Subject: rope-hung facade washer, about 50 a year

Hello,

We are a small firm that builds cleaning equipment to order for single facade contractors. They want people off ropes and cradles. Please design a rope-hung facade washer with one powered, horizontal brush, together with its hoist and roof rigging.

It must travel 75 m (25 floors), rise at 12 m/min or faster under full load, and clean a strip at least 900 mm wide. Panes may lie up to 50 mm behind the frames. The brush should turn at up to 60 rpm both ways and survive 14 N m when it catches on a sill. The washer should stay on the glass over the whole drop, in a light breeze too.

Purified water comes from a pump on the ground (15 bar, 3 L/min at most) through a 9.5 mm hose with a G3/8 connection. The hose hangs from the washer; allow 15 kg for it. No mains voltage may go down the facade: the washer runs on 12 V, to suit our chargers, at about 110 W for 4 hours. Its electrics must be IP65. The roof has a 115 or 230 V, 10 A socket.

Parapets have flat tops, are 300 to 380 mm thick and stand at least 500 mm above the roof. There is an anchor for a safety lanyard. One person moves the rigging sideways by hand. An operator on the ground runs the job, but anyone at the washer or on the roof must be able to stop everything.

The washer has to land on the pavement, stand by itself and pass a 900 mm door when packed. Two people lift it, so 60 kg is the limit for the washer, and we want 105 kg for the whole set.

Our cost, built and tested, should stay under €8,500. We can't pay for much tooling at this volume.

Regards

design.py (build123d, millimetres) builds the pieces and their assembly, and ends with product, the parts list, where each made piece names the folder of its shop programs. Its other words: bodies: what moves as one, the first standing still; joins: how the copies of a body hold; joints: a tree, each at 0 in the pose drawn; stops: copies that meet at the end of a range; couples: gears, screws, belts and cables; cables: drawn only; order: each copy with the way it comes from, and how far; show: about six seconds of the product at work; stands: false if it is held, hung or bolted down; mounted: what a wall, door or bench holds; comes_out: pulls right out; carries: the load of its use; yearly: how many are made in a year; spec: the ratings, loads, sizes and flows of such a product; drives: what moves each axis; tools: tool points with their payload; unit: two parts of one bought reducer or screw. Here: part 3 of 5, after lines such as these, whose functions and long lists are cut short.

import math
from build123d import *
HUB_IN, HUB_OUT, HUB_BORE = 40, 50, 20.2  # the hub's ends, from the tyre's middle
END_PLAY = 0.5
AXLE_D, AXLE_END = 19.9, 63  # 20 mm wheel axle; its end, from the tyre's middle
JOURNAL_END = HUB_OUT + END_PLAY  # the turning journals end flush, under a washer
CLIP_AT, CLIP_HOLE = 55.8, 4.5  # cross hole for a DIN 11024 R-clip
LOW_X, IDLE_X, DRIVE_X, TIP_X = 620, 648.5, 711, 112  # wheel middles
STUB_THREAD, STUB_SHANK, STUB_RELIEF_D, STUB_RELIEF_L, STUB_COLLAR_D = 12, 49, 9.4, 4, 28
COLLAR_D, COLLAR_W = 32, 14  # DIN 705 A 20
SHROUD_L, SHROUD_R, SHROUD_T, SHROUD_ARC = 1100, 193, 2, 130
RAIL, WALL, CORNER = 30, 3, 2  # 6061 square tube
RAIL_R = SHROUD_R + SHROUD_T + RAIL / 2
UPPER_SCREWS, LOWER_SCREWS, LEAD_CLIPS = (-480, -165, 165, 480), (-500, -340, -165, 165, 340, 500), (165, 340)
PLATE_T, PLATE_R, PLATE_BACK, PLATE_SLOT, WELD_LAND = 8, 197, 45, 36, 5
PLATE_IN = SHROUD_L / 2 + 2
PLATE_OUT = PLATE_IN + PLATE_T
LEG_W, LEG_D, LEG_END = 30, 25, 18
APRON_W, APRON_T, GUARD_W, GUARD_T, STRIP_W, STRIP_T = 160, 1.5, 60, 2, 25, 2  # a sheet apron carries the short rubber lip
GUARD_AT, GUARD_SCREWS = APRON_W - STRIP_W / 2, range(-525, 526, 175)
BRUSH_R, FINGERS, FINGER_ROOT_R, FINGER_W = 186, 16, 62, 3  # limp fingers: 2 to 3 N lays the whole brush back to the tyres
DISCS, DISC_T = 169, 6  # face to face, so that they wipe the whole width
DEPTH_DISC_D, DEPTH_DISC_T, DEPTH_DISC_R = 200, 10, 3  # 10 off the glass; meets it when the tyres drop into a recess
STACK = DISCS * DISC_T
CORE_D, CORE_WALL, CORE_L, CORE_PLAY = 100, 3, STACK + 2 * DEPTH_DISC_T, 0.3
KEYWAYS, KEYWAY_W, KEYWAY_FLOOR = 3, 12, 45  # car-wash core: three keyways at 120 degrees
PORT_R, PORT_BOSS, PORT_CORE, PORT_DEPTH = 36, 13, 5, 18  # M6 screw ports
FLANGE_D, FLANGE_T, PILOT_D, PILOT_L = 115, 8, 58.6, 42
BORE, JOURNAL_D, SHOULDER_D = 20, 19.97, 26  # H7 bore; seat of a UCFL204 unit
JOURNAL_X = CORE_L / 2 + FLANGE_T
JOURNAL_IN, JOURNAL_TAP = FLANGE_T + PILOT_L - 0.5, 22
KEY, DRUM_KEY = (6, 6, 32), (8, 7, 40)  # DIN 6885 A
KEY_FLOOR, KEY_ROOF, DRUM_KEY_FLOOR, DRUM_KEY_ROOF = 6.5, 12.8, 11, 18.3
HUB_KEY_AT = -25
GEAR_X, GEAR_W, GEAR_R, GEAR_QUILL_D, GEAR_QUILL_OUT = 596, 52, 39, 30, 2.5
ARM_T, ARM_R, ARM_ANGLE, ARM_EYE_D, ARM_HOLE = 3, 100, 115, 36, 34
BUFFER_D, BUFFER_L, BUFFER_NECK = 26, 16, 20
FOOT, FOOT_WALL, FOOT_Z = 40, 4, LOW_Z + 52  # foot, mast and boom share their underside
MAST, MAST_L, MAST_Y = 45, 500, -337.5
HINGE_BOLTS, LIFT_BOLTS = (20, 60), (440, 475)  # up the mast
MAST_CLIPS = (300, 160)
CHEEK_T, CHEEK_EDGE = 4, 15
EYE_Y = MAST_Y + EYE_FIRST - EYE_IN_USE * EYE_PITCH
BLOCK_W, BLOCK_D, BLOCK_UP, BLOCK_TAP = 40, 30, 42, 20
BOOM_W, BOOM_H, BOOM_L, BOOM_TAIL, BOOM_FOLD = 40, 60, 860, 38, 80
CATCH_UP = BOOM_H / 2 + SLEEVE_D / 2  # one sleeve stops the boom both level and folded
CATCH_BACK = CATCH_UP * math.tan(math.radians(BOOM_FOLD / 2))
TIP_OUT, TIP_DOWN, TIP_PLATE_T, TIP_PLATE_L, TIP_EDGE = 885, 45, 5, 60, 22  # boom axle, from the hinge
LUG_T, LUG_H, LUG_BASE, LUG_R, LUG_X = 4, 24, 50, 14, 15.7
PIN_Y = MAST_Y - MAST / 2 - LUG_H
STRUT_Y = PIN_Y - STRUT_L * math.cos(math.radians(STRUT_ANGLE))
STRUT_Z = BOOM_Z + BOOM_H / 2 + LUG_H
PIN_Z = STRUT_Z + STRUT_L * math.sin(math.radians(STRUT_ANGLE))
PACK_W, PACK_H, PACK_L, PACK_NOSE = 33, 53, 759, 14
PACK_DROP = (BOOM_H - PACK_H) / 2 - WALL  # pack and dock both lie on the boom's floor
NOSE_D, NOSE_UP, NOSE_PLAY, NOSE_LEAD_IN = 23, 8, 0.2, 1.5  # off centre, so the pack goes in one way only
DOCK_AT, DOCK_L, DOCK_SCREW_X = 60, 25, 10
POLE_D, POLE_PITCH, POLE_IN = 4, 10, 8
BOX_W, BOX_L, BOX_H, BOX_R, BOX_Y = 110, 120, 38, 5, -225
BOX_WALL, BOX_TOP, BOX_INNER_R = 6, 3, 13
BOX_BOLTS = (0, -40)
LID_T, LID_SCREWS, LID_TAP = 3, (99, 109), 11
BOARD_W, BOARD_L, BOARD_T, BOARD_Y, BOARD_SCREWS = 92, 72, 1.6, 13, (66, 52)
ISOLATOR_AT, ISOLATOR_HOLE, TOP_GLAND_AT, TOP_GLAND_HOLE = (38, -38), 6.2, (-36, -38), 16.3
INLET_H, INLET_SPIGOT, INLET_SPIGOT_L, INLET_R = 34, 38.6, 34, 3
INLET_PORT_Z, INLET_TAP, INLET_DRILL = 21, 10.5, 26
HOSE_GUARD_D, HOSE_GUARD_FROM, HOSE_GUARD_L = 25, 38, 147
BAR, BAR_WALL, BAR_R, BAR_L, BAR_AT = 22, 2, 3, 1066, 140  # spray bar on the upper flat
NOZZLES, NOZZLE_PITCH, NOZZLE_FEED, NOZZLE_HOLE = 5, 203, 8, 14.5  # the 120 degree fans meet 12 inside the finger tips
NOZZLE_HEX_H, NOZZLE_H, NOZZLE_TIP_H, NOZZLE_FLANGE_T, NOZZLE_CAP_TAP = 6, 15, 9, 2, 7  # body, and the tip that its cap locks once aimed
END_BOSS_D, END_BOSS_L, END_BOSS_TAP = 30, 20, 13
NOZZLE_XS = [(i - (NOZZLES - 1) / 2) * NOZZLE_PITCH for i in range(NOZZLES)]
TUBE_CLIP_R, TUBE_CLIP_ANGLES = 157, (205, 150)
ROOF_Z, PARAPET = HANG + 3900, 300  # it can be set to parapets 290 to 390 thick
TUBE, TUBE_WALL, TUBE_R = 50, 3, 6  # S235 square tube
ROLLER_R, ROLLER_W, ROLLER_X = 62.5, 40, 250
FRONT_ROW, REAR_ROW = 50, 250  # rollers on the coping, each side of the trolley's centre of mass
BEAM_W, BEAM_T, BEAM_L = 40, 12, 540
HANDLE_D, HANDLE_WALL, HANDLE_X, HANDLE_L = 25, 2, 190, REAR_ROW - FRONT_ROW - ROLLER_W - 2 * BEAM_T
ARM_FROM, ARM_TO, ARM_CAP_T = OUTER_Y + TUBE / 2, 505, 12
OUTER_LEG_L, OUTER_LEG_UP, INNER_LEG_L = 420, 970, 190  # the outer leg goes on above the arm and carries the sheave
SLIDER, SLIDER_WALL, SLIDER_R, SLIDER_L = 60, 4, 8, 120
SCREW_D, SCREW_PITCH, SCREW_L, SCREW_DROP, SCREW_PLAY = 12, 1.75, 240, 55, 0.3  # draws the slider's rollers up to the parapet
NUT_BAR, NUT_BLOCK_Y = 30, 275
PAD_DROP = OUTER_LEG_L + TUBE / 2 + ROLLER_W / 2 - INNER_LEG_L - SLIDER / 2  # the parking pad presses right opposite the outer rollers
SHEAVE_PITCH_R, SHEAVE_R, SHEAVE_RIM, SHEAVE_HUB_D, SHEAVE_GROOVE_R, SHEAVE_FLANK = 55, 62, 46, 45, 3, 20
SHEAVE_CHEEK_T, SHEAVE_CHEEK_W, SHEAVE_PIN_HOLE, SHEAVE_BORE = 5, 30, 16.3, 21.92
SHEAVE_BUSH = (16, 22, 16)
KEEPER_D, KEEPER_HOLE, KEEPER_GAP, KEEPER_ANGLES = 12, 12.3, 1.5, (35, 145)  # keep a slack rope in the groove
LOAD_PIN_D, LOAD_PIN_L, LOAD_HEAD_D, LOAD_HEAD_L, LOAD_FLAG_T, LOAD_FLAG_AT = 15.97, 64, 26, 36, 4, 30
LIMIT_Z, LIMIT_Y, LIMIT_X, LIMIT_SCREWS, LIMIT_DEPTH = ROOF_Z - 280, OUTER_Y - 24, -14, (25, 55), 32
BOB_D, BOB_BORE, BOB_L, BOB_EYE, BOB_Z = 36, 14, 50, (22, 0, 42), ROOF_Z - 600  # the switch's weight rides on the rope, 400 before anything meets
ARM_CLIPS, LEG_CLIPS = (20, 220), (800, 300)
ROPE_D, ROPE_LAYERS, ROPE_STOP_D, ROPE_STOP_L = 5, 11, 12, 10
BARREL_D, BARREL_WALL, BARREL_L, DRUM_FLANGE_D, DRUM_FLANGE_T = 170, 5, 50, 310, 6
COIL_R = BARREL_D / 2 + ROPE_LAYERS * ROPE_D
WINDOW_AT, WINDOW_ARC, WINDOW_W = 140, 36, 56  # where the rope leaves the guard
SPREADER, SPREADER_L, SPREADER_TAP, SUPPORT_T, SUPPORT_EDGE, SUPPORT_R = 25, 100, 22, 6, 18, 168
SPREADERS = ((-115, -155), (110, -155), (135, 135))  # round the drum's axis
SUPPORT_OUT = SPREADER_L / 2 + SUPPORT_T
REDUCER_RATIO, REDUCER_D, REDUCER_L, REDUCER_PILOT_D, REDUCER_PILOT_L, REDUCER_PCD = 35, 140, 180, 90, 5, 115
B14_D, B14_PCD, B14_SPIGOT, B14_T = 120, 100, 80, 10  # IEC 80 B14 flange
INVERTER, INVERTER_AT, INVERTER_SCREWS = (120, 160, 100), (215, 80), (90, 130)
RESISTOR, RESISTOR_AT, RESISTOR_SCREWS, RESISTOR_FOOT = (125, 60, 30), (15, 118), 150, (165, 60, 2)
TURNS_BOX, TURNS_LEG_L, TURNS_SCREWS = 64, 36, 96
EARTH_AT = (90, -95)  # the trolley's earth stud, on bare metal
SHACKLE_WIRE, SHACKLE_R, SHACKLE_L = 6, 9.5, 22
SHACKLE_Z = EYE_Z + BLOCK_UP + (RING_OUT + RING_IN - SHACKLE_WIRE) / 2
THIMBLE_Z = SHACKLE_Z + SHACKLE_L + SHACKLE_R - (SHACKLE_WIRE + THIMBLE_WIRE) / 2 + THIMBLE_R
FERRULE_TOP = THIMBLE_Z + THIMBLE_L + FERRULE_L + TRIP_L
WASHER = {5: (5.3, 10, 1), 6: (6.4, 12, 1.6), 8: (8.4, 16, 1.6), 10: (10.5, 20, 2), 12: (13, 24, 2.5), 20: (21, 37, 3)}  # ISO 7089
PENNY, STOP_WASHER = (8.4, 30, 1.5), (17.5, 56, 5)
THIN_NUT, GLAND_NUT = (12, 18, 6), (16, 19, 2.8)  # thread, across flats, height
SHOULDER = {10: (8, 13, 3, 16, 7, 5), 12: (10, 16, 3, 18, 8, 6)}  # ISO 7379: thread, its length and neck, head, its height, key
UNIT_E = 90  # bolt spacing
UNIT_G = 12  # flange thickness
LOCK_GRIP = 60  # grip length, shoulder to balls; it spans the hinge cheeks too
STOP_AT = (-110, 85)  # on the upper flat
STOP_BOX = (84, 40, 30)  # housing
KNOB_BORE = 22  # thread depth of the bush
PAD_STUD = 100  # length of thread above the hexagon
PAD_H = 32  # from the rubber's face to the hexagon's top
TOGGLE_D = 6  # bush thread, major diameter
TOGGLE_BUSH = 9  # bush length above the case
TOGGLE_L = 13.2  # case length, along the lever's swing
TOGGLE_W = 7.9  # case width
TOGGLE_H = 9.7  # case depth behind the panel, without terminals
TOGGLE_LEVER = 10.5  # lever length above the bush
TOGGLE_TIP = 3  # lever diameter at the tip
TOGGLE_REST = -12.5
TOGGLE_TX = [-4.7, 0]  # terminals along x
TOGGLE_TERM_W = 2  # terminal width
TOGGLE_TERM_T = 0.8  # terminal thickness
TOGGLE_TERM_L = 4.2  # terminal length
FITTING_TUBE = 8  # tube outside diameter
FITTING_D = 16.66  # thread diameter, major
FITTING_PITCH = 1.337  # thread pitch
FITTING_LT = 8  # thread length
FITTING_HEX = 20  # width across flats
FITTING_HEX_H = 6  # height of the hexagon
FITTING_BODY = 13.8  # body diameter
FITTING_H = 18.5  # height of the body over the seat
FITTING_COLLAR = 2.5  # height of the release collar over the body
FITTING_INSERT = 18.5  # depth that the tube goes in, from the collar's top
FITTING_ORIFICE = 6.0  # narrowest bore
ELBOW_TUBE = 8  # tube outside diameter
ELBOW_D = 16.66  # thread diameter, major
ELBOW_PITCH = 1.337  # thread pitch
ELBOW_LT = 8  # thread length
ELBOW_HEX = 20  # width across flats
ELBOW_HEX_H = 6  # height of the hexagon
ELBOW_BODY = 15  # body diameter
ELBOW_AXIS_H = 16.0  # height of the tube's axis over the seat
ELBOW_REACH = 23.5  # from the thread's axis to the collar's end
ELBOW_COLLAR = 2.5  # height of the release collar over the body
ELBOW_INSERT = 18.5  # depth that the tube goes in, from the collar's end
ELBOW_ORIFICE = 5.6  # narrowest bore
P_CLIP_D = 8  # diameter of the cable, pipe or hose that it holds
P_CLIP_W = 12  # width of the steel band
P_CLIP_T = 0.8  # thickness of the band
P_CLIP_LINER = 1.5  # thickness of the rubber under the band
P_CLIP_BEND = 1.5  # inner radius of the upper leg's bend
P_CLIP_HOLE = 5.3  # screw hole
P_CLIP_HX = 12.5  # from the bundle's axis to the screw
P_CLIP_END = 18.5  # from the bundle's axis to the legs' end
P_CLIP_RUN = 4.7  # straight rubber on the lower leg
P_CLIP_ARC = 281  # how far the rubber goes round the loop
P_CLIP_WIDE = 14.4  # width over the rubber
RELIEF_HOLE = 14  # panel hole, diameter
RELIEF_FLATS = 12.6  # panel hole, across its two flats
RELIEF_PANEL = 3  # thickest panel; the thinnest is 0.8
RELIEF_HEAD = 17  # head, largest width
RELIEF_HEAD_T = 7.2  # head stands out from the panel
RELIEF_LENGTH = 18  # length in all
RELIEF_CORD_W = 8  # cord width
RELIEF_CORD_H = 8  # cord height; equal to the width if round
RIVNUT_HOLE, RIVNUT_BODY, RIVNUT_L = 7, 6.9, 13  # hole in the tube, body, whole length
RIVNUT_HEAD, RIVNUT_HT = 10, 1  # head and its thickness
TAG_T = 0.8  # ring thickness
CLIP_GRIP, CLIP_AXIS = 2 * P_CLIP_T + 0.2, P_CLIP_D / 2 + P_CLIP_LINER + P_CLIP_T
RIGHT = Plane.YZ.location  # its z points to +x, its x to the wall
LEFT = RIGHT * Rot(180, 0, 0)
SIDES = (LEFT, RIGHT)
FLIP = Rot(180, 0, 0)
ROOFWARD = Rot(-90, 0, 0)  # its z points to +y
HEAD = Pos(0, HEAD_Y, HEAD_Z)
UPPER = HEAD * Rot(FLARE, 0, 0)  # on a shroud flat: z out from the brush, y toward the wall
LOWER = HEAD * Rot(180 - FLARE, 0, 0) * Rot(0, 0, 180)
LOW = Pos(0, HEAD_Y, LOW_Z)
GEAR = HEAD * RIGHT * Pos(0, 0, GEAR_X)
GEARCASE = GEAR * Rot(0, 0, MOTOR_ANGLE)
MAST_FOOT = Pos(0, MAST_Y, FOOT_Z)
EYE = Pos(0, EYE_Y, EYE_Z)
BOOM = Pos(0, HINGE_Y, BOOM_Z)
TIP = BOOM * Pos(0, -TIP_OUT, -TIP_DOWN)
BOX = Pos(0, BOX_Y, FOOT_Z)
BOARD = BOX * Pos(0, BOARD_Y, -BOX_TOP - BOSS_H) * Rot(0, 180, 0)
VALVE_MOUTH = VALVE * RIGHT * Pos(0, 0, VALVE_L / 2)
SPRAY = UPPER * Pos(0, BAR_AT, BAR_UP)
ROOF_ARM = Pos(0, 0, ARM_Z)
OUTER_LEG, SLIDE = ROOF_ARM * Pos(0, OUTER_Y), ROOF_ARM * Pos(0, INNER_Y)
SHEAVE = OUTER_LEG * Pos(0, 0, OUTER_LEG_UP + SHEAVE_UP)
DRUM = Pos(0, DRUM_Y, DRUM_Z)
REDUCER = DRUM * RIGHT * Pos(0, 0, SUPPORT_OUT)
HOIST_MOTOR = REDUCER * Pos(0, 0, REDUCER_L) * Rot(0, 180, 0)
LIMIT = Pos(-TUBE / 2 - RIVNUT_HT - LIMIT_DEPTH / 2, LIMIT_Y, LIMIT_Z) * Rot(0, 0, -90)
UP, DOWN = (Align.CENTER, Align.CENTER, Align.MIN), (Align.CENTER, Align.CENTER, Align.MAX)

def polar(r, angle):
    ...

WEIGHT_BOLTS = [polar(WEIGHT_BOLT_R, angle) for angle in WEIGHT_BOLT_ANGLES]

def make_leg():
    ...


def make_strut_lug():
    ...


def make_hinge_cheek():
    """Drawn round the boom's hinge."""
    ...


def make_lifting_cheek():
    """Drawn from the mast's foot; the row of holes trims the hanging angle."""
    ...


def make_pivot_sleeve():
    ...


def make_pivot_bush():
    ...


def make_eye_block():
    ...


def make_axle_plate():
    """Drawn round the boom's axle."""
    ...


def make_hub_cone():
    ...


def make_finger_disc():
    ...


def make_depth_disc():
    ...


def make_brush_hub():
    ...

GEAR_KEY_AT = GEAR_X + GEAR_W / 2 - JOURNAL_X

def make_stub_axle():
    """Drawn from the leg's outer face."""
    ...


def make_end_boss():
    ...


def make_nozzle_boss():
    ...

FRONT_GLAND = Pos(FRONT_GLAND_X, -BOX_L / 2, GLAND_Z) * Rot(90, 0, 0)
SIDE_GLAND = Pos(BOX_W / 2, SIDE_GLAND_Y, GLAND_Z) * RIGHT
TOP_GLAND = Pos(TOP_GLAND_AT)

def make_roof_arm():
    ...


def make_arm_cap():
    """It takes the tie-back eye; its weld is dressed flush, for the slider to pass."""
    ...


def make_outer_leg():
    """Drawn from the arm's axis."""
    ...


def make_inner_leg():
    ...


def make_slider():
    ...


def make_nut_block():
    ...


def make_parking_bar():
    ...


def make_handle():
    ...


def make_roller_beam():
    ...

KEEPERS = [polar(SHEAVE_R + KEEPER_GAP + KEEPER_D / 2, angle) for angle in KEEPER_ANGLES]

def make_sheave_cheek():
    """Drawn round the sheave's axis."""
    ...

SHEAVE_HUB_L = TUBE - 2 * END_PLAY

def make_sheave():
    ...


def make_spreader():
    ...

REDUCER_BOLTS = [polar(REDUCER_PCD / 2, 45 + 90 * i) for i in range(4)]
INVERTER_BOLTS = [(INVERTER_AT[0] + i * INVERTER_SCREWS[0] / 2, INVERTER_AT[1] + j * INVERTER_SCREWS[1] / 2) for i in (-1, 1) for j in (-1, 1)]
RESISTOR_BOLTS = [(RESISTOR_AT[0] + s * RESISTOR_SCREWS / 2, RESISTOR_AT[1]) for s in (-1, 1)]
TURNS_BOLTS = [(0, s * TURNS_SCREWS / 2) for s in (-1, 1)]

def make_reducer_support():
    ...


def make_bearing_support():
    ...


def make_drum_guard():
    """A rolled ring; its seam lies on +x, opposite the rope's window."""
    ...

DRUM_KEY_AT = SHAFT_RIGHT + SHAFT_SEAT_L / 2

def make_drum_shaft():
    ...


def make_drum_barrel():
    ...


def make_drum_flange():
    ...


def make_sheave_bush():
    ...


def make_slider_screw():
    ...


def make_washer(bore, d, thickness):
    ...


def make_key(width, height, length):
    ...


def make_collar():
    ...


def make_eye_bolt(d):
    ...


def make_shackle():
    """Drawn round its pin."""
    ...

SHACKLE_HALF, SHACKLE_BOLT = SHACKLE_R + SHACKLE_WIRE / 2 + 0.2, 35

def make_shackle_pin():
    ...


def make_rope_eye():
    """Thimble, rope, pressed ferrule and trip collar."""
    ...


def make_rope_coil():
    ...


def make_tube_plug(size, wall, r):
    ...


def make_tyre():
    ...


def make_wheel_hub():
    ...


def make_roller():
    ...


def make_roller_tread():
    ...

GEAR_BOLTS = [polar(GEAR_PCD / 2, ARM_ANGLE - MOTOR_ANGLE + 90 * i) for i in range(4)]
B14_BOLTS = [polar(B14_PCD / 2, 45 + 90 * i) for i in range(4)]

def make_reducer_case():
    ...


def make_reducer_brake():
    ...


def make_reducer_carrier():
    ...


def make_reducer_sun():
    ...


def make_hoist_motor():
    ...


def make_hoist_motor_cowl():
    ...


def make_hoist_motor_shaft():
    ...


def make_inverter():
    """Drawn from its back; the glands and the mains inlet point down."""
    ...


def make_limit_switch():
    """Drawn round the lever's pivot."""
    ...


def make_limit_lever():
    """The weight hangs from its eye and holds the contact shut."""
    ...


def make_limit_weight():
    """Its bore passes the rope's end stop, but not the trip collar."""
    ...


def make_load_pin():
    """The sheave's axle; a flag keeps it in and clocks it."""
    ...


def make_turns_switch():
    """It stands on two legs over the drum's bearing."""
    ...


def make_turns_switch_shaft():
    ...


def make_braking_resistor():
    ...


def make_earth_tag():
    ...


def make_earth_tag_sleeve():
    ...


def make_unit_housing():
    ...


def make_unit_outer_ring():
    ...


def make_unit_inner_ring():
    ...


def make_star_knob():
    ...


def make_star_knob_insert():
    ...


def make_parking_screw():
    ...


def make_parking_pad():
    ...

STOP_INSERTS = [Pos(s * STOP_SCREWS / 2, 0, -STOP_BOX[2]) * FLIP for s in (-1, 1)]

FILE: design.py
def make_toggle_body():
    pivot = TOGGLE_BUSH - 0.35 * TOGGLE_D
    with BuildPart() as bush:
        with Locations((0, 0, -0.3)):
            Box(TOGGLE_L, TOGGLE_W, 0.6)  # steel cover over the case
        Box(TOGGLE_L - 0.4, TOGGLE_W - 0.4, TOGGLE_H, align=DOWN)
        with Locations(*[(x, 0, -TOGGLE_H) for x in TOGGLE_TX]):
            Box(TOGGLE_TERM_T, TOGGLE_TERM_W, TOGGLE_TERM_L, align=DOWN)
        with Locations((0, 0, TOGGLE_BUSH / 2)):
            Cylinder(TOGGLE_D / 2, TOGGLE_BUSH)
        chamfer(bush.edges().group_by(Axis.Z)[-1], 0.07 * TOGGLE_D)
        with Locations((TOGGLE_D / 2, 0, TOGGLE_BUSH / 2 + 0.5)):
            Box(0.15 * TOGGLE_D, 0.16 * TOGGLE_D, TOGGLE_BUSH, mode=Mode.SUBTRACT)  # keyway for the tabbed washer
        with Locations((0, 0, pivot - 0.4 * TOGGLE_D)):
            Cylinder(0.36 * TOGGLE_D + 0.05, TOGGLE_BUSH, align=UP, mode=Mode.SUBTRACT)
    return bush.part


def make_toggle_lever():
    pivot = TOGGLE_BUSH - 0.35 * TOGGLE_D
    reach = TOGGLE_BUSH - pivot + TOGGLE_LEVER - TOGGLE_TIP / 2
    with BuildPart() as lever:
        with Locations(Location((0, 0, pivot), (0, TOGGLE_REST, 0))):
            Sphere(0.36 * TOGGLE_D)  # turns in the bush
            Cone(0.17 * TOGGLE_D, TOGGLE_TIP / 2, reach, align=UP)
            with Locations((0, 0, reach)):
                Sphere(TOGGLE_TIP / 2)
    return lever.part


def make_fitting_body():
    with BuildPart() as body:
        Cylinder(FITTING_BODY / 2, FITTING_H, align=UP)
        chamfer(body.faces().sort_by(Axis.Z)[-1].edges(), 0.6)
        with BuildSketch():
            RegularPolygon(FITTING_HEX / 2, 6, major_radius=False)
        extrude(amount=FITTING_HEX_H)
        Cylinder(FITTING_D / 2, FITTING_LT, align=DOWN)
        chamfer(body.faces().sort_by(Axis.Z)[0].edges(), FITTING_PITCH * 0.6)
        Cylinder(FITTING_ORIFICE / 2, 2 * FITTING_H + 2 * FITTING_LT, mode=Mode.SUBTRACT)
        with Locations((0, 0, FITTING_H)):
            Cylinder(FITTING_TUBE / 2 + 0.1, FITTING_INSERT - FITTING_COLLAR, align=DOWN, mode=Mode.SUBTRACT)  # the tube stops here
            Cylinder(FITTING_TUBE / 2 + 1, 6, align=DOWN, mode=Mode.SUBTRACT)  # room for the collar's sleeve
    return body.part


def make_fitting_collar():
    with BuildPart() as collar:
        with Locations((0, 0, FITTING_H - 4.5)):
            Cylinder(FITTING_TUBE / 2 + 0.95, 4.5 + FITTING_COLLAR, align=UP)
        with Locations((0, 0, FITTING_H + 1.1)):
            Cylinder(FITTING_TUBE / 2 + 2, FITTING_COLLAR - 1.1, align=UP)
        chamfer(collar.faces().sort_by(Axis.Z)[-1].edges(), 0.3)
        with Locations((0, 0, FITTING_H)):
            Cylinder(FITTING_TUBE / 2 + 0.1, 20, mode=Mode.SUBTRACT)
    return collar.part


def make_elbow_stud():
    with BuildPart() as stud:
        with BuildSketch():
            RegularPolygon(ELBOW_HEX / 2, 6, major_radius=False)
        extrude(amount=ELBOW_HEX_H)
        Cylinder(ELBOW_D / 2, ELBOW_LT, align=DOWN)
        chamfer(stud.faces().sort_by(Axis.Z)[0].edges(), ELBOW_PITCH * 0.6)
        Cylinder(ELBOW_ORIFICE / 2 + 1, ELBOW_HEX_H + 4, align=UP)  # the body swivels on this
        Cylinder(ELBOW_ORIFICE / 2, 80, mode=Mode.SUBTRACT)
    return stud.part


def make_elbow_body():
    out = (0, 90, 0)
    with BuildPart() as body:
        with Locations((0, 0, ELBOW_HEX_H + 0.1)):
            Cylinder(ELBOW_BODY / 2, ELBOW_AXIS_H - ELBOW_HEX_H - 0.1, align=UP)
        with Locations(Location((0, 0, ELBOW_AXIS_H), out)):
            Cylinder(ELBOW_BODY / 2, ELBOW_REACH - ELBOW_COLLAR, align=UP)
            Sphere(ELBOW_BODY / 2)
        chamfer(body.faces().sort_by(Axis.X)[-1].edges(), 0.6)
        with Locations((0, 0, ELBOW_HEX_H)):
            Cylinder(ELBOW_ORIFICE / 2 + 1.05, 4.1, align=UP, mode=Mode.SUBTRACT)
            Cylinder(ELBOW_ORIFICE / 2, ELBOW_AXIS_H - ELBOW_HEX_H, align=UP, mode=Mode.SUBTRACT)
        with Locations(Location((0, 0, ELBOW_AXIS_H), out)):
            Cylinder(ELBOW_ORIFICE / 2, ELBOW_REACH, align=UP, mode=Mode.SUBTRACT)
        with Locations(Location((ELBOW_REACH - ELBOW_INSERT, 0, ELBOW_AXIS_H), out)):
            Cylinder(ELBOW_TUBE / 2 + 0.1, ELBOW_INSERT, align=UP, mode=Mode.SUBTRACT)  # the tube stops here
        with Locations(Location((ELBOW_REACH - ELBOW_COLLAR - 6, 0, ELBOW_AXIS_H), out)):
            Cylinder(ELBOW_TUBE / 2 + 1, 6, align=UP, mode=Mode.SUBTRACT)  # room for the collar's sleeve
    return body.part


def make_elbow_collar():
    out, x = (0, 90, 0), ELBOW_REACH - ELBOW_COLLAR
    with BuildPart() as collar:
        with Locations(Location((x - 4.5, 0, ELBOW_AXIS_H), out)):
            Cylinder(ELBOW_TUBE / 2 + 0.95, 4.5 + ELBOW_COLLAR, align=UP)
        with Locations(Location((x + 1.1, 0, ELBOW_AXIS_H), out)):
            Cylinder(ELBOW_TUBE / 2 + 2, ELBOW_COLLAR - 1.1, align=UP)
        chamfer(collar.faces().sort_by(Axis.X)[-1].edges(), 0.3)
        with Locations(Location((x, 0, ELBOW_AXIS_H), out)):
            Cylinder(ELBOW_TUBE / 2 + 0.1, 20, mode=Mode.SUBTRACT)
    return collar.part


def make_p_clip_band():
    r, b = P_CLIP_D / 2 + P_CLIP_LINER + P_CLIP_T / 2, P_CLIP_BEND + P_CLIP_T / 2  # to the middle of the band: the loop, the upper leg's bend
    zl, zu = r + P_CLIP_T / 2, 1.5 * P_CLIP_T + 0.2
    fall = math.asin((zl - zu - b) / (r + b))
    xb = (r + b) * math.cos(fall)
    deg = math.degrees(fall)
    with BuildPart() as band:
        with BuildLine(Plane.XZ) as path:
            Line((P_CLIP_END, P_CLIP_T / 2), (0, P_CLIP_T / 2))
            CenterArc((0, zl), r, -90, -270 - deg)
            CenterArc((xb, zu + b), b, 180 - deg, 90 + deg)
            Line((xb, zu), (P_CLIP_END, zu))
        with BuildSketch(Plane(origin=(P_CLIP_END, 0, P_CLIP_T / 2), x_dir=(0, 1, 0), z_dir=(-1, 0, 0))):
            Rectangle(P_CLIP_W, P_CLIP_T)
        sweep(path=path.line)
        with Locations((P_CLIP_HX, 0)):
            Cylinder(P_CLIP_HOLE / 2, 10, mode=Mode.SUBTRACT)
        fillet(band.edges().filter_by(Axis.Z).group_by(Axis.X)[-1], 0.4 * P_CLIP_W)  # the legs' rounded ends
    return band.part


def make_p_clip_liner():
    r = P_CLIP_D / 2 + P_CLIP_LINER  # the band's inside
    zl = r + P_CLIP_T
    with BuildPart() as liner:
        with BuildSketch(Plane.YZ) as channel:  # a channel that grips the band's edges
            with Locations((0, (P_CLIP_T + P_CLIP_LINER - 0.8) / 2)):
                Rectangle(P_CLIP_WIDE, P_CLIP_T + P_CLIP_LINER + 0.8)
            with Locations((0, P_CLIP_T / 2)):
                Rectangle(P_CLIP_W + 0.1, P_CLIP_T + 0.1, mode=Mode.SUBTRACT)
            with Locations((0, -0.5)):
                Rectangle(P_CLIP_W - 4, 1.2, mode=Mode.SUBTRACT)
        extrude(amount=P_CLIP_RUN)
        revolve(channel.sketch, axis=Axis((0, 0, zl), (0, 1, 0)), revolution_arc=P_CLIP_ARC)
        split(bisect_by=Plane.XY)  # the screw presses the lips flat on the face below
    return liner.part


def make_relief_bushing():
    tail, corner = RELIEF_LENGTH - RELIEF_HEAD_T, min(RELIEF_CORD_W, RELIEF_CORD_H) / 2 - 0.01
    with BuildPart() as bushing:
        Cylinder(RELIEF_HOLE / 2 - 0.1, RELIEF_PANEL + 0.1, align=(Align.CENTER, Align.CENTER, Align.MAX))
        with Locations((0, 0, -tail)):
            Cone(RELIEF_HOLE / 2 - 0.9, RELIEF_HOLE / 2 + 0.5, tail - RELIEF_PANEL - 0.1, align=(Align.CENTER, Align.CENTER, Align.MIN))  # snaps behind the panel
        Box(2 * RELIEF_HOLE, RELIEF_FLATS - 0.2, 2 * RELIEF_LENGTH, mode=Mode.INTERSECT)
        with BuildSketch():
            Circle(RELIEF_HEAD / 2)
            Rectangle(RELIEF_HEAD, RELIEF_FLATS + 2.4, mode=Mode.INTERSECT)
        extrude(amount=RELIEF_HEAD_T)
        fillet(bushing.faces().sort_by(Axis.Z)[-1].edges(), 0.8)
        with BuildSketch(Plane.XY.offset(-tail)):
            RectangleRounded(RELIEF_CORD_W, RELIEF_CORD_H, corner)
        extrude(amount=RELIEF_LENGTH, mode=Mode.SUBTRACT)
        for y, z in ((0.5, -tail), (-0.5, -0.35 * tail), (0.5, 0.4 * RELIEF_HEAD_T)):
            with BuildSketch(Plane.XY.offset(z)):
                with Locations((0, y)):
                    RectangleRounded(RELIEF_CORD_W, RELIEF_CORD_H, corner)
            extrude(amount=0.4 * tail, mode=Mode.SUBTRACT)  # what stays between are the ridges that bend and grip the cord
        with Locations((0, 0, -tail)):
            Box(2 * RELIEF_HOLE, 0.3, tail, align=(Align.CENTER, Align.CENTER, Align.MIN), mode=Mode.SUBTRACT)  # split between the halves
        with Locations((0, 0, 0)):
            Box(RELIEF_HEAD, 0.3, RELIEF_HEAD_T, align=(Align.MAX, Align.CENTER, Align.MIN), mode=Mode.SUBTRACT)  # the other side of the head is the hinge
    return bushing.part


# ======== Where the pieces stand

def across(place, half):
    """Left and right of a place, each with z pointing outward."""
    return [place * side * Pos(0, 0, half) for side in SIDES]


def pair(place, inner, thickness):
    """Two like plates, left and right, their inner faces so far from the middle."""
    return [place * RIGHT * Pos(0, 0, z) for z in (-inner - thickness, inner)]


END_PLATES = pair(HEAD, PLATE_IN, PLATE_T)

UNITS = [place * Rot(0, 0, turn) for place, turn in zip(across(HEAD, PLATE_OUT), (-90, 90))] + [DRUM * LEFT * Pos(0, 0, SUPPORT_OUT)]
JOURNALS = across(HEAD, JOURNAL_X)
STACK_FOOT = HEAD * RIGHT * Pos(0, 0, -STACK / 2)
WHEELS = {"lower left wheel": ("frame", LOW * LEFT * Pos(0, 0, LOW_X)), "lower right wheel": ("frame", LOW * RIGHT * Pos(0, 0, LOW_X)),
          "upper left wheel": ("brush", HEAD * LEFT * Pos(0, 0, IDLE_X)), "upper right wheel": ("brush", HEAD * RIGHT * Pos(0, 0, DRIVE_X)),
          "left boom wheel": ("boom", TIP * LEFT * Pos(0, 0, TIP_X)), "right boom wheel": ("boom", TIP * RIGHT * Pos(0, 0, TIP_X))}
COLLARS = [HEAD * LEFT * Pos(0, 0, IDLE_X - HUB_IN - END_PLAY - COLLAR_W), GEAR * Pos(0, 0, GEAR_W + GEAR_QUILL_OUT + 0.2),
           *across(TIP, BOOM_W / 2 + TIP_PLATE_T)]
STRUT_FOOT, QUICK_PIN = Pos(0, STRUT_Y, STRUT_Z), Pos(0, PIN_Y, PIN_Z)
CATCH = BOOM * Pos(0, CATCH_BACK, CATCH_UP)
LOCK_PIN = QUICK_PIN * LEFT * Pos(0, 0, LUG_X + LUG_T) * Rot(0, 0, 90)
PIN_OUT = LOCK_GRIP + 12
DOCK = BOOM * Pos(0, -DOCK_AT - DOCK_L, -PACK_DROP) * Rot(90, 0, 0)
POLES = [DOCK * Pos(0, NOSE_UP + s * POLE_PITCH / 2) for s in (-1, 1)]
POST = HEAD * RIGHT * Pos(*polar(ARM_R, ARM_ANGLE), PLATE_OUT)
STOP = UPPER * Pos(*STOP_AT, SHROUD_R + SHROUD_T + STOP_BOX[2])
ISOLATOR = BOX * Pos(*ISOLATOR_AT, -BOX_TOP) * Rot(0, 0, 90)
LID = BOX * Pos(0, 0, -BOX_H) * FLIP
INLET_SIDE = MAST_FOOT * Pos(0, 0, INLET_PORT_Z - INLET_H) * LEFT * Pos(0, 0, MAST / 2)
BAR_ENDS = across(SPRAY, BAR_L / 2 + END_BOSS_L)
ELBOW = BAR_ENDS[0] * Rot(0, 0, 160)
NOZZLE_SEATS = [UPPER * Pos(x, BAR_AT, SHROUD_R) * FLIP for x in NOZZLE_XS]
BEAMS = [Pos(0, FRONT_ROW + ROLLER_W / 2, ROOF_Z + ROLLER_R) * ROOFWARD * FLIP,
         OUTER_LEG * Pos(0, 0, -TUBE / 2 - OUTER_LEG_L - BEAM_T) * FLIP,
         SLIDE * Pos(0, 0, -SLIDER / 2 - INNER_LEG_L - BEAM_T) * FLIP,
         Pos(0, REAR_ROW - ROLLER_W / 2, ROOF_Z + ROLLER_R) * ROOFWARD]
ROLLERS = [beam * Pos(x, 0, 0) for beam in BEAMS for x in (-ROLLER_X, ROLLER_X)]
INNER_ROLLERS = (5, 6)
HANDLES = [Pos(s * HANDLE_X, (FRONT_ROW + REAR_ROW) / 2, ROOF_Z + ROLLER_R) * ROOFWARD for s in (-1, 1)]
ARM_END = ROOF_ARM * Pos(0, ARM_TO) * ROOFWARD
SLIDER_SCREW = SLIDE * Pos(0, TUBE / 2, -TUBE / 2 - SCREW_DROP) * ROOFWARD  # on the inner leg's back
PARKING_BAR = BEAMS[2] * FLIP
PARKING = PARKING_BAR * Pos(0, PAD_H - ROLLER_R, -PAD_DROP) * ROOFWARD
KNOBS = [SLIDER_SCREW * Pos(0, 0, WASHER[SCREW_D][2] + THIN_NUT[2]), PARKING * Pos(0, 0, PAD_STUD - KNOB_BORE)]
LOAD_PIN = SHEAVE * LEFT * Pos(0, 0, TUBE / 2 + SHEAVE_CHEEK_T)
RESISTOR_PLACE = REDUCER * Pos(RESISTOR_AT)
SPREADER_PLACES = [DRUM * RIGHT * Pos(*at) for at in SPREADERS]
INVERTER_PLACE = DRUM * Pos(0, *INVERTER_AT) * LEFT * Pos(0, 0, SUPPORT_OUT)
LEAD_CLIP_SEATS = [LOWER * Pos(-x, RAIL / 2, RAIL_R + RAIL / 2) * Rot(0, 0, -90) for x in LEAD_CLIPS]
TUBE_CLIP_SEATS = [HEAD * LEFT * Pos(*polar(TUBE_CLIP_R, -a), PLATE_OUT) * Rot(0, 0, 180 - a) for a in TUBE_CLIP_ANGLES]
ARM_CLIP_SEATS = [ROOF_ARM * Pos(-TUBE / 2 - RIVNUT_HT, y, P_CLIP_HX / 2) * LEFT * Rot(0, 0, -90) for y in ARM_CLIPS]
LEG_CLIP_SEATS = [OUTER_LEG * Pos(-TUBE / 2 - RIVNUT_HT, P_CLIP_HX / 2, z) * LEFT for z in LEG_CLIPS]
MAST_CLIP_SEATS = [MAST_FOOT * Pos(-MAST / 2 - RIVNUT_HT, 0, z) * LEFT * Rot(0, 0, 180) for z in MAST_CLIPS]
RIG_CLIP_SEATS = LEG_CLIP_SEATS + ARM_CLIP_SEATS
CLIP_SEATS = RIG_CLIP_SEATS + LEAD_CLIP_SEATS + TUBE_CLIP_SEATS + MAST_CLIP_SEATS
FRAME_CLIPS = range(len(RIG_CLIP_SEATS) + 1, len(CLIP_SEATS) + 1)
EARTH_STUD = DRUM * Pos(0, *EARTH_AT) * LEFT * Pos(0, 0, SUPPORT_OUT)
EARTH_TAG = EARTH_STUD * Pos(0, 0, WASHER[5][2])
ON_SHAFT = Rot(0, 90, 0)  # turns a key into its seat


def rope_tangent(centre, r, side):
    """The angle on the sheave at which the rope leaves it for a circle of this radius."""
    span = centre.position - SHEAVE.position
    return math.degrees(math.atan2(span.Z, span.Y) + side * math.acos((r + SHEAVE_PITCH_R) / span.length)) % 360


# The rope leaves the sheave some 200 nearer the wall than the eye, and its lean presses the washer on: 12 N under 10 m of rope,
# 4 N under 30 m, 1.5 N under 75 m. Beyond 40 m the tyres may stand up to 20 off; the fingers still lie 55 back on the glass.
ROPE_R, ROPE_END = COIL_R - ROPE_D / 2, Pos(0, EYE_Y, FERRULE_TOP)
ROPE_ON, ROPE_OFF = rope_tangent(DRUM, ROPE_R, 1), rope_tangent(ROPE_END, 0, -1)
ROPE_LEAVES = SHEAVE * Rot(ROPE_OFF - 180, 0, 0) * Pos(0, -SHEAVE_PITCH_R)  # its z points up the rope
BOB = ROPE_LEAVES * Pos(0, 0, BOB_Z - ROPE_LEAVES.position.Z) * Rot(0, 0, 135)


# ======== Small parts, and the order of assembly
# Every screw in a tapped hole, the stub axles and the eye bolt are set with medium thread locker; nozzles and push-in fittings with
# thread sealant. The M5 lock nuts on the rails and the foot are only nipped up, to 1.5 N m.

X, Y, Z = Vector(1, 0, 0), Vector(0, 1, 0), Vector(0, 0, 1)
SMALL = {}  # piece: [(body, place), ...]


def xyz(vector):
    return [round(v, 3) + 0.0 for v in vector]


def axis_of(place, local=Z):
    return (place * Pos(local)).position - place.position


def copies(piece, *numbers):
    return [f"{piece}-{n}" for n in numbers]


def put(names, way=None, travel=0, then=None):
    """then: a second move, for a part that leaves its seat into a narrow room."""
    step = {"put": [names] if isinstance(names, str) else names}
    if then:
        return [{**step, "path": [xyz(Vector(way) * travel), xyz(then)]}]
    return [{**step, "from": xyz(way), "travel": travel} if way else step]


def group(name, steps, way, travel):
    return [{"group": name, "steps": steps}] + put("@" + name, way, travel)


def fit(body, piece, places, travel, local=Z, then=None):
    """Enters copies of a small part; each comes in along its own axis."""
    ways = {}
    for place in places:
        SMALL.setdefault(piece, []).append((body, place))
        ways.setdefault(tuple(xyz(axis_of(place, local))), []).append(f"{piece}-{len(SMALL[piece])}")
    return [step for way, names in ways.items() for step in put(names, way, travel, then)]


def lifted(places, height):
    return [place * Pos(0, 0, height) for place in places]


def screws(body, kind, d, length, seats, washer=True, then=None):
    steps = fit(body, f"Washer M{d}", seats, 5, then=then) if washer else []
    return steps + fit(body, f"{kind} M{d}x{length}", lifted(seats, WASHER[d][2] if washer else 0), length + 1, then=then)


def nuts(body, d, seats, thread_out=17, then=None):
    return (fit(body, f"Washer M{d}", seats, thread_out + 0.2, then=then)
            + fit(body, f"Lock nut M{d}", lifted(seats, WASHER[d][2]), thread_out + 0.2 - WASHER[d][2], then=then))


def behind(seats, grip):
    return [seat * Pos(0, 0, -grip) * FLIP for seat in seats]


def bolts(body, kind, d, length, seats, grip, washer=True, then=None):
    return screws(body, kind, d, length, seats, washer) + nuts(body, d, behind(seats, grip), length - grip, then)


def pivot_screw(body, d, length, middle):
    """A shoulder screw through a fork; its nut seats on the shoulder and leaves the fork free."""
    thread, thread_l = SHOULDER[d][:2]
    seat = middle * RIGHT * Pos(0, 0, length / 2 + 0.1)
    return fit(body, f"Shoulder screw {d}x{length}", [seat * FLIP], length + thread_l + 2) + nuts(body, thread, [seat], thread_l)


def cheek_bolts(d, places):
    grip = MAST + 2 * CHEEK_T
    return bolts("frame", "Bolt", d, 70, [place * LEFT * Pos(0, 0, grip / 2) for place in places], grip)


def set_screw(body, place, shaft):
    return fit(body, "Set screw M6x6", [place * LEFT * Pos(0, 0, shaft / 2 + 6)], 7)


def collar(body, n, shaft, travel):
    place = COLLARS[n - 1]
    return put(f"Collar-{n}", axis_of(place), travel) + set_screw(body, place * Pos(0, 0, COLLAR_W / 2), shaft)


def retainer(body, place, hole):
    return fit(body, "Washer M20", [place], 15) + fit(body, "R-clip", [place * Pos(0, 0, hole)], 46, -X)


def wheel(n):
    body, place = list(WHEELS.values())[n - 1]
    face = place * Pos(0, 0, JOURNAL_END)
    keeper = end_screw(body, face) if body == "brush" else retainer(body, face, CLIP_AT - JOURNAL_END)
    return put([f"Tyre-{n}", f"Wheel hub-{n}"], axis_of(place), HUB_IN + AXLE_END + 20) + keeper


def rollers(body, *numbers):
    return [step for n in numbers for step in put([f"Roller-{n}", f"Roller tread-{n}"], axis_of(ROLLERS[n - 1]), 10)
            + fit(body, "Shoulder screw 12x40", [ROLLERS[n - 1]], 58)]


def bearing_unit(n, travel):
    return put([f"Bearing housing-{n}", f"Bearing outer ring-{n}", f"Bearing inner ring-{n}"], axis_of(UNITS[n - 1]), travel)


def unit_bolts(n):
    return [UNITS[n - 1] * Pos(x, 0, UNIT_G) for x in (-UNIT_E / 2, UNIT_E / 2)]


def p_clips(seats):
    return [step for seat in seats for n in [CLIP_SEATS.index(seat) + 1] for step in put([f"Clip band-{n}", f"Clip liner-{n}"], axis_of(seat), 14)]


def end_screw(body, end):
    return fit(body, "Penny washer", [end], 5) + screws(body, "Button screw", 8, 20, lifted([end], PENNY[2]), washer=False)


def hub_and_journal(n, journal_name):
    face = JOURNALS[n - 1]
    end = face * Pos(0, 0, -FLANGE_T - PILOT_L) * FLIP
    steps = (put(journal_name) + fit("brush", "Key 6x6x32", [face * Pos(KEY_FLOOR, 0, HUB_KEY_AT) * ON_SHAFT], 7)
             + put(f"Brush hub-{n}", -axis_of(face), JOURNAL_IN + 2) + end_screw("brush", end))
    seats = [face * Pos(*polar(PORT_R, 360 * i / KEYWAYS)) for i in range(KEYWAYS)]
    return group(f"brush end {n}", steps, axis_of(face), 60) + screws("brush", "Cap screw", 6, 20, seats, washer=False)


def star_knob(body, n):
    """It is jammed on its screw by a thin nut."""
    return fit(body, "Thin nut M12", lifted(KNOBS[n - 1:n], -THIN_NUT[2]), KNOB_BORE + 8) + put([f"Star knob-{n}", f"Star knob insert-{n}"], Y, KNOB_BORE + 2)


def riveted_clips(body, seats):
    return fit(body, "Rivet nut", lifted(seats, -RIVNUT_HT), RIVNUT_L) + p_clips(seats) + screws(body, "Button screw", 5, 16, lifted(seats, CLIP_GRIP))


def build_trolley():
    steps = (put("Roof arm-1") + put("Outer leg-1", -Y, 20) + put("Arm cap-1", Y, 20) + put(copies("Roller beam", 1, 2, 4), -Z, 20) + put("Nut block-1", -Z, 20)
             + put(copies("Handle", 1, 2), -Z, 50) + put("Sheave cheek-1", -X, 20) + put("Sheave cheek-2", X, 20) + put(copies("Spreader", 1, 2), Z, 20)
             + put("Arm plug-1", Z, 160) + rollers("rig", 1, 2, 3, 4, 7, 8))
    slider = (put("Slider-1") + put("Inner leg-1", -Z, 20) + put("Roller beam-3", -Z, 20) + put("Parking bar-1", -Z, 20) + rollers("slider", *INNER_ROLLERS)
              + put(["Parking screw-1", "Parking pad-1"], -Y, PAD_STUD) + star_knob("parking screw", 2))
    screw = put("Slider screw-1") + star_knob("slider screw", 1) + fit("slider screw", "Washer M12", [SLIDER_SCREW], SCREW_L, -Z)
    slider += group("slider screw", screw, Y, SCREW_L) + nuts("slider screw", SCREW_D, behind([SLIDER_SCREW], TUBE + SCREW_PLAY), SCREW_L - TUBE)
    steps += group("inner clamp", slider, Y, 220) + put("Stop washer-1", Y, 10) + put("Tie-back eye-1", Y, 30)
    sheave = put("Sheave-1") + put("Sheave bush-1", -X, 20) + put("Sheave bush-2", X, 20)
    steps += group("sheave", sheave, Z, 130) + put("Load pin-1", -X, LOAD_PIN_L + 2) + screws("rig", "Button screw", 5, 10, [LOAD_PIN * Pos(0, LOAD_FLAG_AT, LOAD_FLAG_T)])
    for at in KEEPERS:
        steps += pivot_screw("rig", KEEPER_D, 60, SHEAVE * Pos(0, *at))
    seats = [LIMIT * Pos(LIMIT_X, -LIMIT_DEPTH / 2, z) * Rot(90, 0, 0) for z in LIMIT_SCREWS]
    steps += fit("rig", "Rivet nut", lifted(seats, -LIMIT_DEPTH - RIVNUT_HT), RIVNUT_L)
    steps += put(["Limit switch-1", "Limit lever-1"], -X, 20) + screws("rig", "Cap screw", 5, 45, seats, washer=False)
    return steps + riveted_clips("rig", RIG_CLIP_SEATS)


def build_winch():
    side = (put("Reducer support-1") + put("Drum guard-1", -X, 20) + put("Braking resistor-1", X, 20)
            + bolts("rig", "Button screw", 5, 16, behind([REDUCER * Pos(at) for at in RESISTOR_BOLTS], SUPPORT_T), SUPPORT_T + RESISTOR_FOOT[2], washer=False))
    steps = group("reducer side", side, X, 120) + put("Spreader-3", -X, 110) + screws("rig", "Bolt", 10, 25, lifted(SPREADER_PLACES, SUPPORT_OUT))
    steps += put(["Reducer case-1", "Reducer brake-1", "Reducer carrier-1", "Reducer sun-1"], X, 20)
    steps += screws("rig", "Bolt", 10, 25, [REDUCER * Pos(x, y, -SUPPORT_T) * FLIP for x, y in REDUCER_BOLTS])
    steps += put(["Hoist motor-1", "Hoist motor cowl-1", "Hoist motor shaft-1"], X, 50)
    for x, y in B14_BOLTS:
        steps += screws("rig", "Bolt", 6, 20, [REDUCER * Pos(x, y, REDUCER_L - B14_T) * FLIP], then=axis_of(REDUCER, Vector(x, y)))
    drum = (put("Drum shaft-1") + put("Drum flange-1", -X, 90) + put("Drum barrel-1", X, 170) + put("Drum flange-2", X, 90)
            + [{"put": ["Rope coil-1"], "in_place": "wound"}] + put("Drum key-1", Y, 10))
    steps += group("drum", drum, -X, 200)
    side = (put("Bearing support-1") + bearing_unit(3, 20) + bolts("rig", "Bolt", 10, 35, behind(unit_bolts(3), UNIT_G + SUPPORT_T), UNIT_G + SUPPORT_T, washer=False)
            + put("Inverter-1", -X, 20) + put(["Turns switch-1", "Turns switch shaft-1"], -X, 40)
            + screws("rig", "Button screw", 5, 16, [DRUM * RIGHT * Pos(x, y, -SPREADER_L / 2) for x, y in INVERTER_BOLTS + TURNS_BOLTS]))
    side += (screws("rig", "Button screw", 5, 16, behind([EARTH_STUD], SUPPORT_T), washer=False) + fit("rig", "Washer M5", [EARTH_STUD], 11)
             + put(["Earth tag-1", "Earth tag sleeve-1"], -X, 11) + nuts("rig", 5, lifted([EARTH_TAG], TAG_T), 9))
    steps += group("bearing side", side, -X, 70) + screws("rig", "Bolt", 10, 25, [place * FLIP * Pos(0, 0, SUPPORT_OUT) for place in SPREADER_PLACES])
    return steps + put("Limit weight-1", -Y, 50)


def build_frame():
    steps = (put("Lower rail-1") + put("Idle plate-1", -X, 20) + put("Upper rail-1", X, 20) + put("Drive plate-1", X, 20)
             + put(copies("Leg", 1, 2), axis_of(LOWER, Y), 30) + put(["Foot-1", "Tie-1"], -Y, 30) + put("Mast-1", -Y, 20)
             + put(copies("Strut lug", 1, 2), -Y, 20) + put("Mast plug-1", Z, 20) + put("Inlet block-1", -Z, 40) + put(copies("Crush sleeve", 1, 2, 3), X, MAST + 2))
    steps += put(copies("Hinge cheek", 1) + copies("Lifting cheek", 1), -X, 20) + put(copies("Hinge cheek", 2) + copies("Lifting cheek", 2), X, 20)
    steps += cheek_bolts(8, [MAST_FOOT * Pos(0, 0, z) for z in HINGE_BOLTS + LIFT_BOLTS])
    steps += put("Pivot sleeve-1", Z, 30) + cheek_bolts(10, [CATCH])
    hook = (put("Eye block-1") + put("Pivot bush-1", -X, 12) + put("Pivot bush-2", X, 12) + put("Pivot sleeve-2", X, 47) + put("Eye bolt-1", Z, 19))
    return steps + group("eye block", hook, Z, 40) + cheek_bolts(10, [EYE])


def build_controls():
    box = (put("Control box-1") + fit("frame", "Gland", [BOX * TOP_GLAND], 8) + put("Gland nut-1", -Z, 40) + put(copies("Gap pad", 1, 2), -Z, 40)
           + [{"put": ["Isolator-1", "Isolator lever-1"], "path": [[0, 0, -9.3], [0, 1.5, 0], [0, 0, -50]]}]
           + put("Isolator nut-1", Z, TOGGLE_BUSH - BOX_TOP + 0.2, Vector(0, -2, 12))
           + fit("frame", "Gland", [BOX * FRONT_GLAND, BOX * SIDE_GLAND], 8) + put("Aerial-1", Y, 8))
    seats = [BOX * Pos(0, y, -BOX_TOP) * FLIP for y in BOX_BOLTS]
    steps = group("control box", box, -Z, 70) + fit("frame", "Sealing washer M5", seats, 35)
    steps += screws("frame", "Cap screw", 5, 55, lifted(seats, WASHER[5][2]), washer=False) + nuts("frame", 5, behind(seats, BOX_TOP + FOOT), 11, X * FOOT)
    steps += put("Driver board-1", -Z, 30) + screws("frame", "Cap screw", 3, 6, [BOARD * at * Pos(0, 0, BOARD_T) for at in GridLocations(*BOARD_SCREWS, 2, 2)], washer=False)
    steps += put("Box gasket-1", -Z, 10) + put("Box lid-1", -Z, 10)
    return steps + screws("frame", "Button screw", 4, 12, [LID * at * Pos(0, 0, LID_T) for at in GridLocations(*LID_SCREWS, 2, 2)], washer=False)


def build_shroud():
    steps = put("Shroud-1", Y, 260) + bolts("frame", "Button screw", 5, 40, [UPPER * Pos(x, RAIL / 2, SHROUD_R) * FLIP for x in UPPER_SCREWS], SHROUD_T + RAIL, washer=False)
    lip = (put("Apron-1") + put("Splash guard-1", axis_of(LOWER), 10) + put("Clamp strip-1", axis_of(LOWER), 10)
           + bolts("frame", "Button screw", 5, 16, [LOWER * Pos(x, GUARD_AT, SHROUD_R + GUARD_T + STRIP_T) for x in GUARD_SCREWS], APRON_T + GUARD_T + STRIP_T, washer=False))
    steps += group("apron", lip, -axis_of(LOWER), 10)
    steps += screws("frame", "Button screw", 5, 45, [LOWER * Pos(x, RAIL / 2, SHROUD_R - APRON_T) * FLIP for x in LOWER_SCREWS], washer=False)
    steps += p_clips(LEAD_CLIP_SEATS)
    steps += nuts("frame", 5, [LOWER * Pos(-x, RAIL / 2, RAIL_R + RAIL / 2 + (CLIP_GRIP if x in LEAD_CLIPS else 0)) for x in LOWER_SCREWS])
    bar = (put("Spray bar-1") + put("End boss-1", -X, 10) + put("End boss-2", X, 10) + put(copies("Nozzle boss", *range(1, NOZZLES + 1)), -axis_of(UPPER), 10)
           + put(["Elbow stud-1", "Elbow-1", "Elbow collar-1"], -X, 10) + fit("frame", "Bonded seal", BAR_ENDS[1:], 5) + put("Screw plug-1", X, 14))
    steps += group("spray bar", bar, axis_of(UPPER), 30) + fit("frame", "Nozzle", NOZZLE_SEATS, 12)
    steps += fit("frame", "Nozzle tip", lifted(NOZZLE_SEATS, NOZZLE_H), 5) + fit("frame", "Nozzle cap", lifted(NOZZLE_SEATS, NOZZLE_H), 18)
    steps += put(["Stop button-1", "Stop button head-1"], axis_of(UPPER), 40) + screws("frame", "Button screw", 5, 10, lifted([STOP * at for at in STOP_INSERTS], SHROUD_T))
    steps += riveted_clips("frame", MAST_CLIP_SEATS)
    return steps + p_clips(TUBE_CLIP_SEATS) + screws("frame", "Button screw", 5, 10, lifted(TUBE_CLIP_SEATS, CLIP_GRIP))


def build_brush():
    stack = put("Brush core-1") + hub_and_journal(1, "Idle journal-1") + put("Depth disc-1", X, CORE_L + 2)
    for n in range(1, DISCS + 1):
        stack += put(f"Finger disc-{n}", X, CORE_L - (n - 1) * DISC_T)
    stack += put("Depth disc-2", X, DEPTH_DISC_T + 2) + hub_and_journal(2, "Drive journal-1")
    steps = put("Torque post-1", X, 20) + screws("frame", "Bolt", 8, 20, behind([POST], PLATE_T))
    steps += put("Balance weight-1", Y, 250) + screws("frame", "Bolt", 8, 20, [END_PLATES[0] * Pos(at) * FLIP for at in WEIGHT_BOLTS])
    steps += group("brush", stack, Y, 2 * BRUSH_R)
    for n in (1, 2):
        steps += bearing_unit(n, 220) + bolts("frame", "Bolt", 10, 35, unit_bolts(n), UNIT_G + PLATE_T, washer=False, then=Y * 2 * PLATE_BACK)
    steps += fit("brush", "Key 6x6x32", [JOURNALS[1] * Pos(KEY_FLOOR, 0, GEAR_KEY_AT) * ON_SHAFT], 7)
    drive = (put(["Gear case-1", "Gear wheel-1", "Brush motor-1", "Brush motor cap-1", "Brush armature-1"]) + put("Torque arm-1", -X, 10)
             + screws("frame", "Button screw", 6, 12, [GEARCASE * Pos(x, y, -ARM_T) * FLIP for x, y in GEAR_BOLTS], washer=False) + put("Buffer-1", X, BUFFER_L))
    steps += group("gearmotor", drive, X, 190) + collar("brush", 1, JOURNAL_D, 125) + collar("brush", 2, JOURNAL_D, 125)
    for i in range(2):  # these keep the soft tyre 8 clear of the motor
        steps += fit("brush", "Washer M20", lifted(COLLARS[1:2], COLLAR_W + i * WASHER[20][2]), 110)
    steps += put("Stub axle-1", -X, STUB_SHANK + 2) + put("Stub axle-2", X, STUB_SHANK + 2)
    steps += nuts("frame", STUB_THREAD, behind(across(LOW, PLATE_OUT), LEG_W), STUB_SHANK - LEG_W, -Z * 2 * LEG_END)
    return steps + wheel(1) + wheel(2) + wheel(3) + wheel(4)


def build_boom():
    steps = (put("Boom-1") + put("Axle plate-1", -X, 10) + put("Axle plate-2", X, 10) + put(copies("Strut lug", 3, 4), Z, 10) + put("Tail plug-1", Y, 10)
             + put("Pivot bush-3", -X, 12) + put("Pivot bush-4", X, 12) + put("Pivot sleeve-3", X, 47) + put("Strain relief-1", -Z, 13) + put(["Battery dock-1", "Dock contact-1", "Dock contact-2"], -Y, BOOM_L))
    steps += screws("boom", "Button screw", 4, 12, [BOOM * Pos(x, -DOCK_AT - DOCK_L / 2, -BOOM_H / 2) * FLIP for x in (-DOCK_SCREW_X, DOCK_SCREW_X)], washer=False)
    steps += put("Boom axle-1", X, 210) + collar("boom", 3, AXLE_D, 155) + collar("boom", 4, AXLE_D, 155)
    steps += put("Hub cone-1", -X, 140) + put("Hub cone-2", X, 140) + wheel(5) + wheel(6) + put("Strut-1", Z, 40)
    steps += pivot_screw("boom", 10, 40, STRUT_FOOT)
    steps = group("boom", steps, -Y, 70) + cheek_bolts(10, [BOOM]) + put(["Quick pin-1", "Quick pin handle-1", "Quick pin button-1"], -X, PIN_OUT)
    pack = put("Battery-1") + put("Battery seal-1", Y, 12)
    return steps + group("battery", pack, -Y, PACK_L + 100) + put("Battery cap-1", -Y, 20) + put("Thumb screw-1", Z, 14)


def build_inlet():
    hose = put(["Coupling plug-1", "Coupling socket-1", "Hose guard-1"]) + put("Hose-1", -Z, HOSE_GUARD_L + 5)
    return (put(["Push fitting-1", "Push fitting collar-1"], -X, 10) + fit("frame", "Bonded seal", [MAST_FOOT * Pos(0, 0, -INLET_H) * FLIP], 5) + put(["Valve-1", "Valve handle-1"], -Z, 12)
            + fit("frame", "Bonded seal", [VALVE_MOUTH], 5) + group("hose", hose, -Z, 12))


def hang_on_rope():
    crown = [0, EYE_Y, SHACKLE_Z + SHACKLE_L]
    end = put("Shackle-1") + [{"put": ["Rope eye-1"], "turn": {"at": crown, "axis": [0, 1, 0], "angle": 90}, "from": [0, 0, -1], "travel": 40}]
    return group("rope end", end, Z, 30) + put("Shackle pin-1", X, SHACKLE_BOLT + 2) + fit("rope end", "Lock nut M6", across(Pos(0, EYE_Y, SHACKLE_Z), SHACKLE_HALF)[:1], 11)


ORDER = build_trolley() + build_winch() + group("washer", build_frame() + build_controls() + build_shroud() + build_brush() + build_boom() + build_inlet() + hang_on_rope(), -Y, 100)


def small(piece, part):
    return [place * part for _, place in SMALL[piece]]


if __name__ == "__main__":
    leg, lug, hinge_cheek, lifting_cheek, axle_plate = make_leg(), make_strut_lug(), make_hinge_cheek(), make_lifting_cheek(), make_axle_plate()
    sleeve, bush, cone, stub_axle, collar_part = make_pivot_sleeve(), make_pivot_bush(), make_hub_cone(), make_stub_axle(), make_collar()
    finger_disc, depth_disc, hub = make_finger_disc(), make_depth_disc(), make_brush_hub()
    tyre, wheel_hub, roller, tread = make_tyre(), make_wheel_hub(), make_roller(), make_roller_tread()
    housing, outer_ring, inner_ring = make_unit_housing(), make_unit_outer_ring(), make_unit_inner_ring()
    end_boss, nozzle_boss, knob, knob_insert = make_end_boss(), make_nozzle_boss(), make_star_knob(), make_star_knob_insert()
    clip_band, clip_liner = make_p_clip_band(), make_p_clip_liner()
    beam, sheave_cheek, spreader, drum_flange = make_roller_beam(), make_sheave_cheek(), make_spreader(), make_drum_flange()
    assembly = Compound(children=[
        ROOF_ARM * make_roof_arm(),  # Roof arm-1
        ARM_END * make_arm_cap(),  # Arm cap-1
        ARM_END * Pos(0, 0, ARM_CAP_T) * make_washer(*STOP_WASHER),  # Stop washer-1
        ARM_END * Pos(0, 0, ARM_CAP_T + STOP_WASHER[2]) * make_eye_bolt(16),  # Tie-back eye-1
        OUTER_LEG * make_outer_leg(),  # Outer leg-1
        OUTER_LEG * Pos(0, 0, OUTER_LEG_UP) * make_tube_plug(TUBE, TUBE_WALL, TUBE_R),  # Arm plug-1
        *[place * make_handle() for place in HANDLES],  # Handle
        ROOF_ARM * Pos(0, NUT_BLOCK_Y, -TUBE / 2) * make_nut_block(),  # Nut block-1
        SLIDE * make_slider(),  # Slider-1
        SLIDE * Pos(0, 0, -SLIDER / 2) * make_inner_leg(),  # Inner leg-1
        KNOBS[0] * Pos(0, 0, KNOB_BORE) * make_slider_screw(),  # Slider screw-1
        PARKING_BAR * make_parking_bar(),  # Parking bar-1
        PARKING * make_parking_screw(),  # Parking screw-1
        PARKING * make_parking_pad(),  # Parking pad-1
        *[place * knob for place in KNOBS],  # Star knob
        *[place * knob_insert for place in KNOBS],  # Star knob insert
        *[place * beam for place in BEAMS],  # Roller beam
        *[place * roller for place in lifted(ROLLERS, 0.1)],  # Roller
        *[place * tread for place in lifted(ROLLERS, 0.1)],  # Roller tread
        *[place * sheave_cheek for place in pair(SHEAVE, TUBE / 2, SHEAVE_CHEEK_T)],  # Sheave cheek
        SHEAVE * RIGHT * make_sheave(),  # Sheave-1
        *[place * make_sheave_bush() for place in across(SHEAVE, SHEAVE_HUB_L / 2 - SHEAVE_BUSH[2])],  # Sheave bush
        LOAD_PIN * make_load_pin(),  # Load pin-1
        LIMIT * make_limit_switch(),  # Limit switch-1
        LIMIT * make_limit_lever(),  # Limit lever-1

        BOB * make_limit_weight(),  # Limit weight-1
        *[place * spreader for place in SPREADER_PLACES],  # Spreader
        REDUCER * Pos(0, 0, -SUPPORT_T) * make_reducer_support(),  # Reducer support-1
        DRUM * RIGHT * Pos(0, 0, -SUPPORT_OUT) * make_bearing_support(),  # Bearing support-1
        REDUCER * Pos(0, 0, -SUPPORT_T) * Rot(0, 0, WINDOW_AT - 180) * make_drum_guard(),  # Drum guard-1
        RESISTOR_PLACE * make_braking_resistor(),  # Braking resistor-1
        UNITS[2] * make_turns_switch(),  # Turns switch-1
        UNITS[2] * Pos(0, 0, TURNS_LEG_L) * make_turns_switch_shaft(),  # Turns switch shaft-1
        REDUCER * make_reducer_case(),  # Reducer case-1
        REDUCER * make_reducer_brake(),  # Reducer brake-1
        REDUCER * make_reducer_carrier(),  # Reducer carrier-1
        REDUCER * make_reducer_sun(),  # Reducer sun-1
        HOIST_MOTOR * make_hoist_motor(),  # Hoist motor-1
        HOIST_MOTOR * make_hoist_motor_cowl(),  # Hoist motor cowl-1
        HOIST_MOTOR * make_hoist_motor_shaft(),  # Hoist motor shaft-1
        INVERTER_PLACE * make_inverter(),  # Inverter-1
        EARTH_TAG * make_earth_tag(),  # Earth tag-1
        EARTH_TAG * make_earth_tag_sleeve(),  # Earth tag sleeve-1
        DRUM * RIGHT * make_drum_shaft(),  # Drum shaft-1
        DRUM * RIGHT * make_drum_barrel(),  # Drum barrel-1
        *[place * drum_flange for place in across(DRUM, BARREL_L / 2)],  # Drum flange
        DRUM * RIGHT * Pos(DRUM_KEY_FLOOR, 0, DRUM_KEY_AT) * ON_SHAFT * make_key(*DRUM_KEY),  # Drum key-1
        DRUM * LEFT * make_rope_coil(),  # Rope coil-1
        Pos(0, EYE_Y, THIMBLE_Z) * make_rope_eye(),  # Rope eye-1
        Pos(0, EYE_Y, SHACKLE_Z) * make_shackle(),  # Shackle-1
        Pos(SHACKLE_HALF, EYE_Y, SHACKLE_Z) * RIGHT * make_shackle_pin(),  # Shackle pin-1
        EYE * Pos(0, 0, BLOCK_UP) * Rot(0, 0, 90) * make_eye_bolt(10),  # Eye bolt-1
        EYE * make_eye_block(),  # Eye block-1
        *[place * bush for place in across(EYE, BLOCK_W / 2) + across(BOOM, BOOM_W / 2)],  # Pivot bush
        *[place * RIGHT * sleeve for place in (CATCH, EYE, BOOM)],  # Pivot sleeve
